We build indoor low-voltage switchboards. We need a window type current transformer, which sits round a 200 A feeder cable and feeds the energy meter with 5 A.

1. Volume is 10,000 a year. The maker is a coil-winding and plastics firm. Any moulding tool may have one side movement at most, and final assembly is by hand at benches.
2. Ratio 200:5 A, accuracy class 0.3 with a 2.5 VA burden at 60 Hz.
3. Continuous rating factor 1.33 in air at 30 °C, and a fault of 12 kA in the cable for one second.
4. 600 V insulation class with 10 kV impulse. Keep 8 mm through air and 14 mm over surfaces between the two terminals, and from them to the cable.
5. The cable is threaded with its lug already crimped on. Anything up to 34 mm across must pass.
6. Our panels have two bolts, M10 or 3/8 in, 90 mm apart. Fitters tighten them to 25 N m. Either face of the unit may go against the panel.
7. The meter wires end in ring or fork lugs for No. 10-32 screws, tightened to 2 N m. A terminal must stand a 130 N sideways pull on its wire. The panel has its own shorting block for the meter circuit.
8. The unit must fit a space 130 mm wide, 140 mm high and 65 mm deep, terminals included.
9. Mass 2.5 kg at most, because a fitter holds it in one hand while starting the bolts.
10. The panels are dusty and sometimes damp. The housing must be flame class V-0, and nobody will open the unit for service.
11. Ratings and serial number must stay readable whichever way round the unit is bolted.
12. Factory cost of 30 US dollars at most, tooling apart.

## Design

**What the meter leaves for the core**

The cable is the single primary turn, so 200:5 A means 40 secondary turns. A burden of 2.5 VA at 5 A is 0.1 ohm. With about 0.04 ohm in the winding and its leads, the core must induce 5 × 0.14 = 0.7 V. The current that magnetises the core never reaches the meter, so it is the error. Class 0.3 therefore asks for a closed steel path at low flux.

A core split for easy fitting loses here. A total air gap of only 0.1 mm at 0.094 T takes 7.5 ampere-turns at the peak, which against the cable's peak of 283 is a phase error of about 1.5 degrees. The cable has a free end, so a closed ring costs the fitter nothing extra.

**Sizing the ring between accuracy and one hand**

The ring is wound from grain-oriented strip, 57 mm in the bore, 96 mm outside and 38 mm wide. Its section is 19.5 × 38 mm, or about 7.0 cm² of steel between the strip's coatings. The flux density is 0.7 / (4.44 × 60 × 40 × 0.00070) = 0.094 T.

A ring that filled the 130 mm width would be about 112 mm outside. It would weigh 2.0 kg instead of 1.3 kg and take the product to at least 2.8 kg, over the limit. A nickel-alloy ring would need less magnetising current, but its price per kilogram does not suit a 30 dollar product. Electrical steel stays. It is annealed after winding, because winding strains it and strain raises the magnetising current.

**Forty turns that do not squeeze the steel**

Wire pulled tight on the bare ring would strain it again. Two PBT cups therefore meet rim on rim round the core and take the pull. They leave 0.7 mm at each end, where a 1 mm ring of silicone sponge is squeezed by 30%. One tool makes both cups.

The winding is two 1.25 mm wires in hand, 2.45 mm² together. A single wire of that area would be 1.77 mm thick, would add 0.5 mm to the build and would need a larger bend. Side by side, the 80 wires fit the bore in one layer. Polyester tape covers the coil.

At the continuous factor the winding carries 6.65 A, or 2.7 A/mm². In the fault it carries at most 300 A, or 122 A/mm². The rise is 122² × 0.022 / 3.45 = 95 K, so from an assumed 55 °C it reaches about 150 °C. The AWG14 leads are thinner and reach about 200 °C, so they are insulated with PTFE.

**A round coil in a square block**

Dust, damp and a sealed life call for a filled unit. A block cast in open moulds would do, but 40 a day with a slow cure would tie up about 40 moulds. A dry case would leave the heavy coil hanging on ribs and let damp in at the terminals. I use two moulded shells that serve as the mould for a polyurethane filling and stay on as the housing.

The case is 114 mm square and 56 mm deep. A square leaves free corners beside the round coil, and the lower two take the bolts without ears. The window is 38 mm at the seam, its narrowest place. The finished coil is 46.8 mm in the bore and 105.4 mm outside, which leaves, when it is centred, at least 1.4 mm of resin to the window tube and the side walls.

The shells are PBT-GF30 V0, with 2.5 mm walls and 1° of draft along the window's axis. Each tool needs one slide, for the terminal's hole. Until the resin sets, six tapered guides on each shell's window tube hold the coil to within about 1 mm sideways, and six low ribs on each floor to within 0.5 mm endways.

**Thirteen kilonewtons past the plastic**

At 25 N m the 3/8 in bolt, the thinner of the two, pulls about 25 / (0.2 × 0.0095) = 13.2 kN. Plastic would creep under that, so each bolt passes through a steel tube, 14 mm outside and 11 mm inside. The stress is 13,200 / 58.9 = 224 MPa. With slippery threads, at a factor of 0.15, it is 298 MPa, still below the 355 MPa yield. The tubes are 56.6 mm long and stand 0.3 mm proud of both faces, so either face can go against the panel. Between tube and coil lie 3.2 mm of resin.

**Terminals that take a screwdriver**

A post moulded into the wall would have to be soldered against plastic. Instead, each copper post is soldered to its lead at the bench and then pressed outwards through a square hole in the top wall. The 9 mm square passes the screw's torque into 4 mm of wall. The peak pressure is 2,000 / (4 × 4 × 4.1² / 3) = 22 MPa. A 14 mm flange inside stops the post from being pulled out.

Each shell carries one post. They stand 28 mm apart, which leaves 16.9 mm of air between the washers and 19 mm of surface between the posts.

Left bare, the terminals could be touched by a hand in the panel. A cover of the same V-0 PBT as the shells therefore closes over both, and lifts off upwards. A closed socket under its roof grips a tongue, 9 mm wide and 2.5 mm thick, that stands on the rear shell between the posts. Two legs alone would let a sideways push slide the cover off. At the tongue's top the socket is 0.04 mm too small both ways, which squeezes the tongue with about 60 N along its width and 30 N across. At a friction of 0.3 the cover comes off at 2 × 0.3 × (60 + 30) = 54 N, a firm pull by hand. The wires leave through two 9 mm slots at the nearer side of the case, away from the labels. The roof is 8 mm above the screw heads, so a screw that backs right out does not push the cover off.

**Closing and filling the case**

A lip on the rear shell enters a rebate in the front shell, round the outer wall and round the window tube. There is 0.2 mm for epoxy. Four pegs locate the shells with about 0.1 mm of play a side. Two notches in the top of the seam let resin in and air out. The rating label covers them afterwards. Both labels sit on top, since either face may be hidden.

Screws, lock washers and flat washers are standard No. 10 parts. The 9.5 mm screw reaches 7.4 mm into the post, less the thickness of the lug.

**Order of assembly**

1. Shut the core and its pads in the cups, wind the 40 turns, braze on the leads and tape the coil.
2. Solder the posts to the leads and inspect the joints.
3. Press the front post into the front shell. Its long lead lets that shell stand clear of the coil.
4. Stand the tubes in the rear shell, press in the rear post and lower the coil.
5. Glue and clamp the shells. Look through the notch at the front lead's loop.
6. Pour the resin under vacuum with the case upright, and let it cure.
7. Fit washers, screws and labels, then test polarity, ratio and insulation. Press on the cover.

**Check against the brief**

- Volume and tools: met, with one slide in each shell tool, none in the cover's, and hand assembly in jigs.
- Ratio: met, 40 turns.
- Class 0.3: to be tested. The flux is low, but the result hangs on the annealed steel. One turn is 2.5%, too coarse for correction. Before the tools are ordered, the ratio and phase errors must be worked out from the strip's magnetising curve, at 200 A and at 20 A, where the steel is less permeable. If they are too large, the ring needs more section, for which the mass limit leaves about 0.4 kg.
- Factor 1.33: to be tested, because the cable adds its own heat.
- 12 kA for one second: to be tested; estimated at 150 °C in the winding and 200 °C in the leads. Both rise if the heat run at factor 1.33 ends above 55 °C, and must then be worked out again.
- 600 V class and 10 kV impulse: to be tested.
- Distances: met, 16.9 mm of air and 19 mm of surface between terminals, and over 50 mm of surface to the window. Both lugs must point sideways, parallel to the panel: turned towards each other they would use up the gap, and one turned to the panel would reach it. The cover closes only when both point to its slots.
- Cable: met, 38 mm clear.
- Bolts: met, 11 mm holes 90 mm apart, 298 MPa in the tubes with slippery threads, against a yield of 355 MPa.
- Terminal torque and pull: to be tested. Estimates are 22 MPa for the torque and about 50 MPa in the wall for the pull, without help from flange or resin.
- Space: met, 114 mm wide, 134.4 mm high over the cover and 56.6 mm deep. A lug's thickness is taken up under the cover.
- Mass: met, about 2.1 kg.
- Sealing against dust and damp: to be tested. Flame class: met by the material of the shells and the cover.
- Labels: met, both on top.
- Cost: not costed, so the 30 dollars are not shown; parts and bench time must be priced before release. Electrical steel, one cup tool, sawn tubes and standard screws serve it. The cover adds one small moulding.

Three weak spots remain. The cover's grip hangs on 0.04 mm between two mouldings, and is to be tested on the first ones. Ordinary moulding scatter can exceed that, and creep eases the squeeze, so tongue and socket need a snap catch, which isn't in the model yet. An open secondary gives dangerous voltage, so the panel's block must be shorted before the meter comes off. The front lead folds up as the case shuts and can be seen only through a notch.

design.py (build123d, millimetres) builds the pieces and their assembly, and ends with product, the parts list, where each made piece names the folder of its shop programs. Its other words: bodies: what moves as one, the first standing still; joins: how the copies of a body hold; joints: a tree, each at 0 in the pose drawn; stops: copies that meet at the end of a range; order: each copy with the way it comes from, and how far; show: about six seconds of the product at work; comes_out: pulls right out; in_place: wound, tied or threaded where it sits; yearly: how many are made in a year; spec: the ratings, loads, sizes and flows of such a product; tools: tool points with their payload; harnesses: wires and cables with their ends, holds and runs, cut to length.

FILE: design.py
"""Window current transformer, 200:5 A, 600 V class: a wound ring core, potted in two moulded shells."""
from functools import cache
from math import radians, tan

from build123d import *


# Case
SIZE = 114  # width and height, at the seam
DEPTH = 56
CORNER = 6
EDGE = 1.5  # round the faces
SEAM = 0.3  # the line that stays between the rims when the lip has bottomed
WINDOW = 38  # clear bore, for one primary cable
WINDOW_EDGE = 1
HOLE = 11  # ISO 273 clearance for M10, or for 3/8 in mounting bolts
HOLE_PITCH, HOLE_DROP = 90, 44  # apart; below the window's axis
BUSH, BUSH_PROUD = 14, 0.3  # steel liners, so that the bolts clamp metal only; their dark ends show on both faces
BOLT_TORQUE = 25
BUSH_PLAY, CHAMFER = 0.05, 0.7  # in its holes; lead-in there and on the pegs
PEG_X, PEG_Y = 50.5, 32
SINK, SINK_DEPTH = 6, 0.5  # dimples in the front face, over the pegs
DRAFT, FINE_DRAFT, LIP_DRAFT = 1, 0.5, 3  # walls; ribs, pins and cups; the stepped rim
WALL, ROOT, RIB = 2.5, 0.7, 1.5  # wall, its inside radius, ribs
LIP, LIP_HEIGHT, GLUE = 1.2, 3, 0.2  # stepped rim and its bond line
PEG, SOCKET, PEG_REACH = 4.5, 3.8, 8  # widths at their roots, which leave 0.1 a side; reach beyond the seam
SPACERS, SPACER_LENGTH, SPACER_PLAY = 6, 16, 0.5  # ribs across the turns keep the coil off the floors until the resin has set
GUIDE, GUIDE_DRAFT, GUIDE_PLAY = 2, 4, 0.5  # round tapered ribs centre it on the window tube: radius, taper, play at their feet
POUR_X, POUR_WIDTH, POUR_DEPTH, POUR_DRAFT = 26, 14, 6, 10  # notches to pour and to vent, under the rating label
POUR_LEVEL = 0.3  # of the resin, below the top
GATE, GATE_DEPTH = 6, 1.8  # in the full wall under one notch, where the label hides its stub

# Terminals
POST, POST_CORNER = 9, 0.4  # square
POST_X, POST_PITCH = 43.5, 28
POST_HEIGHT = 10  # over its flange
SEAT_DEPTH, POST_GRIP = 4.3, 0.04  # the top wall is so thick where the square is pressed through it, and the hole so much smaller
FLANGE, FLANGE_HEIGHT = 14, 1.5  # bears on the wall from inside
TAIL, TAIL_LENGTH, EYE, EYE_AT = 6.5, 6, 2.2, 5  # solder tail, and the lead's hole below the wall
THREAD, PITCH = 4.83, 0.794  # No. 10-32 UNF, for ring or fork lugs
COUNTERSINK, TAP_DEPTH, TAP_DRILL, DRILL_DEPTH, DRILL_POINT = 5.3, 10.2, 4.05, 11.5, 118
HEAD, HEAD_HEIGHT, HEAD_EDGE = 9.1, 2.8, 1.2  # ASME B18.6.3 slotted pan head
SLOT, SLOT_DEPTH = 1.4, 1.6
SCREW_LENGTH = 9.5
SLOT_ANGLES = (-45, 65)
WASHER = (5.1, 11.1, 0.9)  # bore, outside, thickness
LOCK_WASHER = (5, 8.5, 1.2)  # ASME B18.21.1, No. 10
SPLIT = 0.4  # of the lock washers
COVER, COVER_CORNER, COVER_X = (18.4, 46, 20), 3, 44.8  # over both terminals; its roof clears a screw that is backed right out
COVER_GAP, COVER_GRIP = 0.4, 0.04  # above the case and its label; its socket is so much smaller than the tongue's top
TONGUE, COVER_SOCKET = (9, 12, 2.5), 12  # width, height and thickness, on the rear shell; length of the socket that grips it
LUG_SLOT = (9, 12)  # width and height, for the meter's wires

# Core and coil
CORE_BORE, CORE_OUTSIDE, CORE_WIDTH = 57, 96, 38  # 7 cm2 of steel, 0.1 T at 2.5 VA and 60 Hz
CUP, CUP_EDGE, BED = 1.5, 2.5, 0.7  # wall, a corner of two wire diameters, room all round the core
PAD = (59, 94, 1)  # bore, outside, free thickness; cushions the core in that room
PRIMARY_AMPS, SECONDARY_AMPS, RATING_FACTOR, HERTZ = 200, 5, 1.33, 60
WIRE, STRANDS = 1.25, 2  # bare, and wound two in hand
LAYER = 2.2  # the enamelled wire, and 0.85 for its bow along the flats
WRAP, WRAP_PILE = 0.5, 0.2  # tape on the faces; its laps pile up so much more in the bore, and less outside
LEAD_ANGLE, LEAD_SPREAD, LEAD_Y, LEAD_OPENING = 48, 12, 18, 6  # where the leads leave the wrap: degrees, and to each side
LEAD_ROOM, LEAD_BEND = 3.2, 6.3  # across, and the radius of their bends
LEAD_LENGTHS = ((15, 67), (13, 43))  # to the tape, and on to the post

# Labels
FILM, ADHESIVE = 0.1, 0.05
LABEL, LABEL_AT = (88, 22.5), (-8, 0)
STICKER, STICKER_CORNER, STICKER_AT = (23, 7.5), 1.5, (5, 18)

HALF = DEPTH / 2
RIM = HALF - SEAM / 2
SEAT = SIZE / 2 - SEAT_DEPTH  # above the window's axis
POST_Z = HALF - POST_PITCH / 2  # from a shell's face
BUSH_LENGTH = DEPTH + 2 * BUSH_PROUD
CORE_MEAN, CORE_BUILD = (CORE_OUTSIDE + CORE_BORE) / 4, (CORE_OUTSIDE - CORE_BORE) / 2
COIL = BED + CUP + LAYER + WRAP  # over the core
TURNS = PRIMARY_AMPS // SECONDARY_AMPS
SIDES = (-1, 1)  # front, rear
HOLES = [(side * HOLE_PITCH / 2, -HOLE_DROP) for side in SIDES]
LEADS = [Rot(Z=LEAD_ANGLE + side * LEAD_SPREAD) * Pos(CORE_OUTSIDE / 2 + COIL - WRAP, 0, -side * LEAD_Y) * Rot(Y=90) for side in SIDES]
UP = (Align.CENTER, Align.CENTER, Align.MIN)
DOWN = (Align.CENTER, Align.CENTER, Align.MAX)


def lean(height, draft=DRAFT):
    return height * tan(radians(draft))


def tapered(diameter, height, draft=DRAFT):
    """A drafted round that stands on z = 0 and has this diameter at its top."""
    return Solid.make_cone(diameter / 2 + lean(height, draft), diameter / 2, height)


def rim_band(near, far):
    """A band on the wall's rim and one on the window tube's, between two distances from the outside."""
    with BuildSketch() as band:
        RectangleRounded(SIZE - 2 * near, SIZE - 2 * near, CORNER - near)
        RectangleRounded(SIZE - 2 * far, SIZE - 2 * far, CORNER - far, mode=Mode.SUBTRACT)
        Circle(WINDOW / 2 + far)
        Circle(WINDOW / 2 + near, mode=Mode.SUBTRACT)
    return band.sketch


def shell_room(side):
    """The hollow of a shell, less all that stands in it."""
    floor, height = Plane.XY.offset(WALL), RIM - WALL
    with BuildPart() as room:
        with BuildSketch(Plane.XY.offset(RIM)):
            RectangleRounded(SIZE - 2 * WALL, SIZE - 2 * WALL, CORNER - WALL)
        extrude(amount=-height, taper=DRAFT)
        add(tapered(WINDOW + 2 * WALL, RIM), mode=Mode.SUBTRACT)
        fillet(room.edges().group_by(Axis.Z)[0], ROOT)
        with Locations(floor), PolarLocations(CORE_BORE / 2 - COIL - WRAP_PILE - GUIDE_PLAY - GUIDE, SPACERS, 30):  # guides
            Cone(GUIDE, GUIDE - lean(height, GUIDE_DRAFT), height, align=UP, mode=Mode.SUBTRACT)
        with BuildSketch(floor):  # spacers
            with PolarLocations(CORE_MEAN, SPACERS, 30):
                Rectangle(RIB, SPACER_LENGTH)
        extrude(amount=HALF - WALL - CORE_WIDTH / 2 - COIL - SPACER_PLAY, taper=DRAFT, mode=Mode.SUBTRACT)
        with BuildSketch(floor):  # pad over the terminal's flange
            with Locations((side * POST_X, SEAT - lean(POST_Z - FLANGE / 2 - WALL, FINE_DRAFT))):
                Rectangle(FLANGE, FLANGE, align=(Align.CENTER, Align.MIN))
        extrude(amount=POST_Z + FLANGE / 2 - WALL, taper=FINE_DRAFT, mode=Mode.SUBTRACT)
        if side < 0:  # ties from the pegs to the sides
            with BuildSketch(floor):
                with GridLocations(SIZE, 2 * PEG_Y, 2, 2):
                    Rectangle(SIZE - 2 * PEG_X, RIB)
            extrude(amount=height - LIP_HEIGHT - 1, taper=FINE_DRAFT, mode=Mode.SUBTRACT)
        else:  # sockets for the pegs, closed by the side walls
            with BuildPart(mode=Mode.SUBTRACT):
                for width, taper, mode in ((PEG + 2 * RIB, FINE_DRAFT, Mode.ADD), (SOCKET, -FINE_DRAFT, Mode.SUBTRACT)):
                    with BuildSketch(floor):
                        with GridLocations(SIZE, 2 * PEG_Y, 2, 2):
                            SlotCenterToCenter(SIZE - 2 * PEG_X, width)
                    extrude(amount=height, taper=taper, mode=mode)
    return room.part


def terminal_seat(side, reach=SEAT_DEPTH):
    """The square hole through a shell's top wall."""
    with BuildPart() as seat:
        with BuildSketch(Plane((side * POST_X, SEAT - RIB, POST_Z), x_dir=(1, 0, 0), z_dir=(0, 1, 0))):
            RectangleRounded(POST - POST_GRIP, POST - POST_GRIP, POST_CORNER)
        extrude(amount=RIB + reach)
    return seat.part


def pour_notches(top=SIZE / 2, height=2 * POUR_DEPTH):
    """Two notches in the rim of a shell's top wall."""
    with BuildPart() as notches:
        with BuildSketch(Plane.XZ.offset(-top)):
            with Locations(*[(side * POUR_X, HALF - POUR_DEPTH) for side in SIDES]):
                Trapezoid(POUR_WIDTH + 2 * lean(height, POUR_DRAFT), height, 90 - POUR_DRAFT, rotation=180, align=(Align.CENTER, Align.MAX))
        extrude(amount=top - SEAT)
    return notches.part


def shell_base(side):
    """What both shells share. The face lies on z = 0, the top is +y, and the terminal is on this side of x."""
    room = shell_room(side)
    with BuildPart() as shell:
        with BuildSketch(Plane.XY.offset(RIM)):
            RectangleRounded(SIZE, SIZE, CORNER)
        extrude(amount=-RIM, taper=DRAFT)
        fillet(shell.edges().group_by(Axis.Z)[0], EDGE)
        add(tapered(WINDOW, RIM), mode=Mode.SUBTRACT)
        fillet(shell.faces().sort_by(Axis.Z)[0].inner_wires()[0].edges(), WINDOW_EDGE)
        add(room, mode=Mode.SUBTRACT)
        with Locations(Pos(Z=WALL)), Locations(*HOLES):
            CounterSinkHole(BUSH / 2 + BUSH_PLAY, BUSH / 2 + CHAMFER, 2 * WALL, 90)
        add(terminal_seat(side), mode=Mode.SUBTRACT)
        with Locations((-side * POUR_X, SIZE / 2, HALF - POUR_DEPTH)):  # the gate's stub, trimmed level with the seam
            Box(GATE, SEAM, GATE_DEPTH, align=(Align.CENTER, Align.MAX, Align.MAX))
    return shell.part


@cache
def make_front_shell():
    base, rebate, notches = shell_base(-1), rim_band(WALL - LIP - GLUE, WALL + LIP), pour_notches()
    ball = (SINK**2 / 4 + SINK_DEPTH**2) / (2 * SINK_DEPTH)
    with BuildPart() as shell:
        add(base)
        with BuildSketch(Plane.XY.offset(RIM)):
            add(rebate)
        extrude(amount=-LIP_HEIGHT, taper=LIP_DRAFT, mode=Mode.SUBTRACT)
        add(notches, mode=Mode.SUBTRACT)
        with GridLocations(2 * PEG_X, 2 * PEG_Y, 2, 2):
            with Locations((0, 0, WALL)):
                length = HALF + PEG_REACH - WALL
                Cone(PEG / 2, PEG / 2 - lean(length, FINE_DRAFT), length, align=UP)
            with Locations((0, 0, SINK_DEPTH - ball)):
                Sphere(ball, mode=Mode.SUBTRACT)
        chamfer(shell.edges().group_by(Axis.Z)[-1], CHAMFER)
    return shell.part


@cache
def make_rear_shell():
    base, lip, notches = shell_base(1), rim_band(WALL - LIP, WALL), pour_notches()
    with BuildPart() as shell:
        add(base)
        with BuildSketch(Plane.XY.offset(RIM)):
            add(lip)
        extrude(amount=SEAM + LIP_HEIGHT, taper=LIP_DRAFT)  # its end meets the rebate's floor all round
        with BuildSketch(Plane.XY.offset(RIM)):  # tongue for the terminal cover, rooted in the top wall
            with Locations((COVER_X, SIZE / 2 - 1)):
                Rectangle(TONGUE[0], TONGUE[1] + 1, align=(Align.CENTER, Align.MIN))
        extrude(amount=-TONGUE[2], taper=DRAFT)
        add(notches, mode=Mode.SUBTRACT)
    return shell.part


def make_bush():
    return make_washer(HOLE, BUSH, BUSH_LENGTH)


def make_core():
    with BuildPart() as core:
        Cylinder(CORE_OUTSIDE / 2, CORE_WIDTH)
        Cylinder(CORE_BORE / 2, CORE_WIDTH, mode=Mode.SUBTRACT)
    return core.part


def make_core_cup():
    """A ring trough with its floor on z = 0; two of them meet rim on rim, and keep the winding's pull off the core."""
    height, width = CUP + BED + CORE_WIDTH / 2, CORE_BUILD + 2 * BED
    with BuildPart() as cup:
        with BuildSketch(Plane.XZ) as section:
            with Locations(Pos(CORE_MEAN, height) * Rot(Z=180)):
                Trapezoid(width + 2 * CUP, height, 90 - FINE_DRAFT, align=(Align.CENTER, Align.MIN))
                Trapezoid(width, height - CUP, 90 - FINE_DRAFT, align=(Align.CENTER, Align.MIN), mode=Mode.SUBTRACT)
            fillet(section.vertices().group_by(Axis.Y)[1], CUP_EDGE - CUP)
            fillet(section.vertices().group_by(Axis.Y)[0], CUP_EDGE)
        revolve(axis=Axis.Z)
    return cup.part


def coil_ring(build, inward=0):
    """The solid ring that a layer of this build over the cups shuts in."""
    over = BED + CUP + build
    with BuildPart() as ring:
        with BuildSketch(Plane.XZ):
            with Locations((CORE_MEAN - inward, 0)):
                RectangleRounded(CORE_BUILD + 2 * over, CORE_WIDTH + 2 * over, CUP_EDGE + build)
        revolve(axis=Axis.Z)
    return ring.part


def make_winding():  # the room that its turns fill
    over, under = coil_ring(LAYER), coil_ring(0)
    with BuildPart() as winding:
        add(over)
        add(under, mode=Mode.SUBTRACT)
        with Locations(Rot(Z=LEAD_ANGLE) * Pos(X=CORE_OUTSIDE / 2)):  # the gap between start and finish is cut on the outside only
            Box(2 * COIL, WIRE, CORE_WIDTH, mode=Mode.SUBTRACT)
    return winding.part


def make_coil_wrap():
    over, under = coil_ring(LAYER + WRAP, WRAP_PILE), coil_ring(LAYER)
    with BuildPart() as wrap:
        add(over)
        add(under, mode=Mode.SUBTRACT)
        with Locations(*LEADS):
            Hole(LEAD_OPENING / 2, LAYER)
    return wrap.part


def make_pad():
    return make_washer(*PAD)


def lead_points(n):
    """A lead's way, from the winding to the eye of its post."""
    eye = Vector(POST_X, SIDES[n - 1] * (POST_PITCH - TAIL) / 2, EYE_Z)
    return [(CENTRE * LEADS[n - 1]).position, *map(Vector, LEAD_CORNERS[n - 1]), eye]


def lead_room(n):
    """What a lead and its solder take from the resin."""
    start, *corners, eye = lead_points(n)
    with BuildPart() as room:
        with BuildLine() as way:
            FilletPolyline(2 * start - corners[0], *corners, (eye.X, SIDES[n - 1] * POST_PITCH / 2, eye.Z), radius=LEAD_BEND)
        with BuildSketch(Plane(way.line @ 0, z_dir=way.line % 0)):
            Circle(LEAD_ROOM / 2)
        sweep()
    return room.part


def make_resin():
    """All the room that is left in the shut case, up into the notches; built where it lies."""
    inset, notches, post = WALL - LIP / 2, pour_notches(SIZE / 2 - POUR_LEVEL, POUR_DEPTH), terminal_blank()
    others = [FRONT * make_front_shell(), REAR * make_rear_shell(), CENTRE * coil_ring(LAYER + WRAP, WRAP_PILE), *[place * post for place in POSTS],
              lead_room(1), lead_room(2)]
    with BuildPart() as resin:
        with BuildSketch(Plane(CENTRE)):
            RectangleRounded(SIZE - 2 * inset, SIZE - 2 * inset, CORNER - inset)
            Circle(WINDOW / 2 + inset, mode=Mode.SUBTRACT)
            with Locations(*HOLES):
                Circle(BUSH / 2, mode=Mode.SUBTRACT)
        extrude(amount=HALF - WALL, both=True)
        add([FRONT * notches, REAR * notches])
        add(others, mode=Mode.SUBTRACT)
        with Locations(*POSTS):  # none creeps in between a flange and its drafted pad
            Cylinder(FLANGE / 2, FLANGE_HEIGHT, mode=Mode.SUBTRACT)
        with BuildSketch(Plane(REAR).offset(RIM)):  # the pegs' epoxy shuts their sockets
            with GridLocations(SIZE, 2 * PEG_Y, 2, 2):
                SlotCenterToCenter(SIZE - 2 * PEG_X, PEG)
        extrude(amount=-RIM, mode=Mode.SUBTRACT)
    return resin.part


def terminal_blank():
    """The post as headed: the square stands on z = 0; flange and solder tail hang below it."""
    with BuildPart() as blank:
        with BuildSketch():
            RectangleRounded(POST, POST, POST_CORNER)
        extrude(amount=POST_HEIGHT)
        Cylinder(FLANGE / 2, FLANGE_HEIGHT, align=DOWN)
        Cylinder(TAIL / 2, FLANGE_HEIGHT + TAIL_LENGTH, align=DOWN)
    return blank.part


def make_terminal_post():
    blank = terminal_blank()
    with BuildPart() as post:
        add(blank)
        with Locations((0, 0, POST_HEIGHT)):
            CounterSinkHole(THREAD / 2, COUNTERSINK / 2, TAP_DEPTH, 90)
            Hole(TAP_DRILL / 2, DRILL_DEPTH)
        with Locations((0, 0, POST_HEIGHT - DRILL_DEPTH)):
            Cone(0, TAP_DRILL / 2, TAP_DRILL / 2 / tan(radians(DRILL_POINT / 2)), align=DOWN, mode=Mode.SUBTRACT)
        with Locations(Location((0, 0, -EYE_AT), (90, 0, 0))):
            Hole(EYE / 2, TAIL)
    return post.part


def make_terminal_screw():
    with BuildPart() as screw:
        Cylinder(HEAD / 2, HEAD_HEIGHT, align=UP)
        fillet(screw.edges().sort_by(Axis.Z)[-1], HEAD_EDGE)
        with Locations((0, 0, HEAD_HEIGHT)):
            Box(HEAD, SLOT, SLOT_DEPTH, align=DOWN, mode=Mode.SUBTRACT)
        Cylinder(THREAD / 2, SCREW_LENGTH, align=DOWN)
    return screw.part


def make_washer(bore, outside, thickness):
    with BuildPart() as washer:
        Cylinder(outside / 2, thickness, align=UP)
        Hole(bore / 2)
    return washer.part


def make_lock_washer(bore, outside, thickness):
    """A split spring washer, pressed flat."""
    ring = make_washer(bore, outside, thickness)
    with BuildPart() as washer:
        add(ring)
        with Locations(Location((outside / 2, 0, thickness / 2), (30, 0, 0))):
            Box(outside, SPLIT, 4 * thickness, mode=Mode.SUBTRACT)
    return washer.part


def make_terminal_cover():
    """A cap with its open edge on z = 0; a socket under its roof grips the rear shell's tongue all round."""
    width, depth, height = COVER
    root = height - RIB / 2  # the socket starts inside the roof
    slack = 2 * lean(TONGUE[1] - COVER_GAP - root + COVER_SOCKET, FINE_DRAFT) - COVER_GRIP  # at its mouth; tightest on the tongue's top
    with BuildPart() as cover:
        with BuildSketch():
            RectangleRounded(width, depth, COVER_CORNER)
        extrude(amount=height, taper=DRAFT)
        with BuildSketch():
            RectangleRounded(width - 2 * RIB, depth - 2 * RIB, COVER_CORNER - RIB)
        extrude(amount=height - RIB, taper=DRAFT, mode=Mode.SUBTRACT)
        with BuildSketch(Plane.XY.offset(root)):  # socket
            with Locations((0, (SEAM + TONGUE[2]) / 2)):
                Rectangle(TONGUE[0] + 2 * RIB, TONGUE[2] + 2 * RIB)
        extrude(amount=-COVER_SOCKET, taper=FINE_DRAFT)
        with BuildSketch(Plane.XY.offset(root - COVER_SOCKET)):  # its hollow follows the draft of the tongue's edges
            with Locations((0, (SEAM + TONGUE[2]) / 2)):
                Trapezoid(TONGUE[0] + slack, TONGUE[2] + slack, 90 - DRAFT)
        extrude(amount=COVER_SOCKET - RIB / 2, taper=FINE_DRAFT, mode=Mode.SUBTRACT)
        with BuildSketch(Plane.YZ):  # slots for the wires, in one side only
            with Locations(*[(side * POST_PITCH / 2, 0) for side in SIDES]):
                Trapezoid(*LUG_SLOT, 90 - DRAFT, align=(Align.CENTER, Align.MIN))
        extrude(amount=width, mode=Mode.SUBTRACT)
    return cover.part


def make_rating_label():  # drawn flat; the film follows the draft on both sides of the seam
    with BuildPart() as label:
        Box(*LABEL, FILM, align=UP)
    return label.part


def make_serial_label():
    with BuildPart() as label:
        with BuildSketch():
            RectangleRounded(*STICKER, STICKER_CORNER)
        extrude(amount=FILM)
    return label.part


# Places: the front terminal is -1, the rear one -2
AXIS = SIZE / 2
FRONT = Location(Plane((0, -HALF, AXIS), x_dir=(-1, 0, 0), z_dir=(0, 1, 0)))
REAR = Location(Plane((0, HALF, AXIS), x_dir=(1, 0, 0), z_dir=(0, -1, 0)))
CENTRE = REAR * Pos(Z=HALF)
POSTS = [Pos(POST_X, side * POST_PITCH / 2, AXIS + SEAT) for side in SIDES]
HEAD_SEAT = POST_HEIGHT + WASHER[2] + LOCK_WASHER[2]
EYE_Z = AXIS + SEAT - EYE_AT
LEAD_CORNERS = ([(42, -LEAD_Y, 92.5), (25, -LEAD_Y, 106), (25, 11, 106), (38, 11, EYE_Z), (38, 2, EYE_Z), (POST_X, -5, EYE_Z)],
                [(30.5, LEAD_Y, 102.5), (POST_X, LEAD_Y, 91), (POST_X, -1, 91), (POST_X, -1, EYE_Z)])  # loops that let the shells stand off

if __name__ == "__main__":
    cup, bush, post, screw = make_core_cup(), make_bush(), make_terminal_post(), make_terminal_screw()
    assembly = Compound(children=[
        FRONT * make_front_shell(),  # Front shell-1
        REAR * make_rear_shell(),  # Rear shell-1
        CENTRE * make_core(),  # Core-1
        *[shell * Pos(Z=HALF - CORE_WIDTH / 2 - BED - CUP) * cup for shell in (FRONT, REAR)],  # Core cup
        *[shell * Pos(Z=HALF - CORE_WIDTH / 2 - BED) * make_pad() for shell in (FRONT, REAR)],  # Pad
        CENTRE * make_winding(),  # Winding-1
        CENTRE * make_coil_wrap(),  # Coil wrap-1
        make_resin(),  # Resin-1
        *[REAR * Pos(*hole, -BUSH_PROUD) * bush for hole in HOLES],  # Bush
        *[place * post for place in POSTS],  # Terminal post
        *[place * Pos(Z=POST_HEIGHT) * make_washer(*WASHER) for place in POSTS],  # Terminal washer
        *[place * Pos(Z=POST_HEIGHT + WASHER[2]) * Rot(Z=120) * make_lock_washer(*LOCK_WASHER) for place in POSTS],  # Terminal lock washer
        *[place * Pos(Z=HEAD_SEAT) * Rot(Z=angle) * screw for place, angle in zip(POSTS, SLOT_ANGLES)],  # Terminal screw
        Pos(*LABEL_AT, SIZE + ADHESIVE) * make_rating_label(),  # Rating label-1
        Pos(*STICKER_AT, SIZE - lean(STICKER_AT[1] - SEAM / 2)) * Rot(X=-DRAFT) * make_serial_label(),  # Serial label-1
        Pos(COVER_X, 0, SIZE + COVER_GAP) * make_terminal_cover(),  # Terminal cover-1
    ])


def lead(n):
    """A stranded lead, spliced to the winding under the wrap and taped down. Its post is soldered on at the bench, before it goes into its shell."""
    start, first, second, *corners, eye = lead_points(n)
    tape, (held, free) = (first + second) / 2, LEAD_LENGTHS[n - 1]
    return {"name": f"Lead X{n}", "after": "@coil",
            "ends": {"coil": {"on": "Winding-1", "by": "lead", "at": start, "out": first - start},
                     "post": {"on": f"Terminal post-{n}", "by": "solder", "at": eye, "out": (0, -SIDES[n - 1], 0)}},
            "holds": {"tape": {"by": "tape", "on": "Coil wrap-1", "at": tape, "along": second - first, "after": "Coil wrap-1"}},
            "runs": [["coil", held, "tape", free, second, *corners, "post"]],
            "wires": [[f"X{n}", "coil.1", "post.1", f"AWG14 PTFE {('white', 'black')[n - 1]}", SECONDARY_AMPS * RATING_FACTOR]]}


def seat_post(n):
    """A post comes in at its shell's open side, and is pressed out through the top wall up to its flange."""
    return {"put": [f"Terminal post-{n}"], "path": [(0, 0, -POST_HEIGHT - 0.5), (0, -SIDES[n - 1] * HALF, 0)]}


product = {
    "name": "Window current transformer 200:5 A",
    "yearly": 10000,
    "pieces": {
        "Front shell": {"folder": "front_shell", "material": "PBT-GF30 V0", "finish": "black plastic"},
        "Rear shell": {"folder": "rear_shell", "material": "PBT-GF30 V0", "finish": "black plastic"},
        "Core": {"folder": "core", "material": "grain-oriented electrical steel", "finish": "steel"},
        "Core cup": {"folder": "core_cup", "material": "PBT-GF30 V0", "finish": "white plastic"},
        "Pad": {"folder": "pad", "material": "foam", "finish": "grey foam"},  # flame-retardant silicone sponge
        "Winding": {"folder": "winding", "material": "copper winding", "finish": "copper"},
        "Coil wrap": {"folder": "coil_wrap", "material": "insulation winding", "finish": "yellow plastic"},  # polyester tape
        "Resin": {"folder": "resin", "material": "cast polyurethane", "finish": "black plastic"},  # a flame-retardant potting grade
        "Bush": {"folder": "bush", "material": "structural steel S355", "finish": "blackened steel"},
        "Terminal post": {"folder": "terminal_post", "material": "copper ETP", "finish": "copper",
                          "threads": [{"male": False, "d": THREAD, "pitch": PITCH, "from": (0, 0, POST_HEIGHT), "to": (0, 0, POST_HEIGHT - TAP_DEPTH)}]},
        "Rating label": {"folder": "rating_label", "material": "polyester film", "finish": "white plastic"},
        "Serial label": {"folder": "serial_label", "material": "polyester film", "finish": "white plastic"},
        "Terminal cover": {"folder": "terminal_cover", "material": "PBT-GF30 V0", "finish": "black plastic"},
        "Terminal washer": {"bought": "flat washer No. 10, 5.1 x 11.1 x 0.9, tinned brass", "material": "brass, tinned", "finish": "tinned", "grams": 0.7},
        "Terminal lock washer": {"bought": "spring lock washer No. 10, ASME B18.21.1, bronze", "material": "phosphor bronze", "finish": "copper", "grams": 0.4},  # bare copper-coloured bronze, like the screw, not plated
        "Terminal screw": {"bought": "slotted pan head screw No. 10-32 x 3/8, silicon bronze", "material": "bronze", "finish": "copper", "grams": 2.6,
                           "threads": [{"male": True, "d": THREAD, "pitch": PITCH, "from": (0, 0, 0), "to": (0, 0, -SCREW_LENGTH)}]},
    },
    "bodies": {"case": ["Rear shell-1"], **{f"screw X{n}": [f"Terminal screw-{n}"] for n in (1, 2)}},
    "joins": [
        ["Front shell-1", "Rear shell-1", "glue"],  # epoxy in the stepped rims and on the pegs; cured in a clamp
        *[[f"Bush-{n}", shell, "glue"] for n in (1, 2) for shell in ("Front shell-1", "Rear shell-1")],  # the same epoxy seals them for the pour
        ["Terminal post-1", "Front shell-1", "press"], ["Terminal post-2", "Rear shell-1", "press"],
        *[[f"Pad-{n}", copy, "glue"] for n in (1, 2) for copy in ("Core-1", f"Core cup-{n}")],  # adhesive on both faces
        ["Core cup-1", "Core cup-2", "glue"],  # seals the rims against varnish and resin
        *[["Winding-1", f"Core cup-{n}", "glue"] for n in (1, 2)],  # varnish
        ["Coil wrap-1", "Winding-1", "glue"],  # adhesive tape
        *[["Resin-1", copy, "glue"] for copy in ("Front shell-1", "Rear shell-1", "Coil wrap-1", "Bush-1", "Bush-2", "Terminal post-1", "Terminal post-2")],
        ["Rating label-1", "Front shell-1", "glue"], ["Rating label-1", "Rear shell-1", "glue"],
        ["Serial label-1", "Rear shell-1", "glue"],
        ["Terminal cover-1", "Rear shell-1", "press"],  # by hand, on the tongue
    ],
    "joints": [{"name": f"X{n}", "type": "screw", "on": "case", "moves": f"screw X{n}", "at": tuple(place.position), "axis": (0, 0, 1),
                "pitch": PITCH, "range": [0, 3420], "comes_out": True} for n, place in enumerate(POSTS, 1)],
    "stops": [{"joint": f"X{n}", "at": 0, "between": [f"Terminal screw-{n}", f"Terminal lock washer-{n}"]} for n in (1, 2)],
    "harnesses": [lead(1), lead(2)],
    "order": [
        {"group": "coil", "steps": [
            {"put": ["Core cup-2"]},
            *[{"put": [copy], "from": (0, -1, 0), "travel": 30} for copy in ("Pad-2", "Core-1", "Pad-1", "Core cup-1")],
            {"put": ["Winding-1"], "in_place": "wound"},
            {"put": ["Coil wrap-1"], "in_place": "wound"}]},
        {"group": "front", "steps": [{"put": ["Front shell-1"]}, seat_post(1)]},  # on its lead, with the shell held 60 off the other
        {"put": ["Rear shell-1"]},
        {"put": ["Bush-1", "Bush-2"], "from": (0, -1, 0), "travel": 60},  # they stand on the jig's pins, which set their ends
        seat_post(2),  # on its lead, with the coil held just over the rim
        {"put": ["@coil"], "from": (0, -1, 0), "travel": 40},
        {"put": ["@front"], "from": (0, -1, 0), "travel": 45},
        {"put": ["Resin-1"], "in_place": "poured"},  # when the epoxy has cured, and the front lead's loop has been seen through its notch
        *[{"put": [f"{piece}-1", f"{piece}-2"], "from": (0, 0, 1), "travel": 15} for piece in ("Terminal washer", "Terminal lock washer", "Terminal screw")],
        {"put": ["Rating label-1", "Serial label-1"], "from": (0, 0, 1), "travel": 15},
        {"put": ["Terminal cover-1"], "from": (0, 0, 1), "travel": 25},
    ],
    "show": [{"move": {"X1": 1800}, "seconds": 1.5}, {"move": {"X2": 1800}, "seconds": 1.5},
             {"move": {"X1": 0}, "seconds": 1.5}, {"move": {"X2": 0}, "seconds": 1.5}],
    "spec": {"volts": 600, "amps": SECONDARY_AMPS, "primary_amps": PRIMARY_AMPS, "hz": HERTZ, "ka": 12, "bil_kv": 10, "watts_lost": 1.5, "cooling": "AN",  # volts: insulation class; ka: primary, for 1 s
             "size": [SIZE, BUSH_LENGTH, None], "grams": 2100, "bolt_newton_metres": BOLT_TORQUE,
             "loads": [{"joint": "X1", "newton_metres": 2}, {"on": "Terminal post-2", "newtons": 130, "way": (1, 0, 0)}],  # tightening; a pull on the meter's wire
             "mates": [["Front shell-1", f"holes {HOLE_PITCH}"], ["Rear shell-1", f"holes {HOLE_PITCH}"], ["Front shell-1", f"round cable window {WINDOW}"],
                       ["Terminal post-1", "10-32 UNF"], ["Terminal post-2", "10-32 UNF"]],
             "swap": {"pull": (0, -1, 0), "grip": "Front shell-1", "live": False, "tools": True}},  # unbolted, and slid off the dead cable's end
}
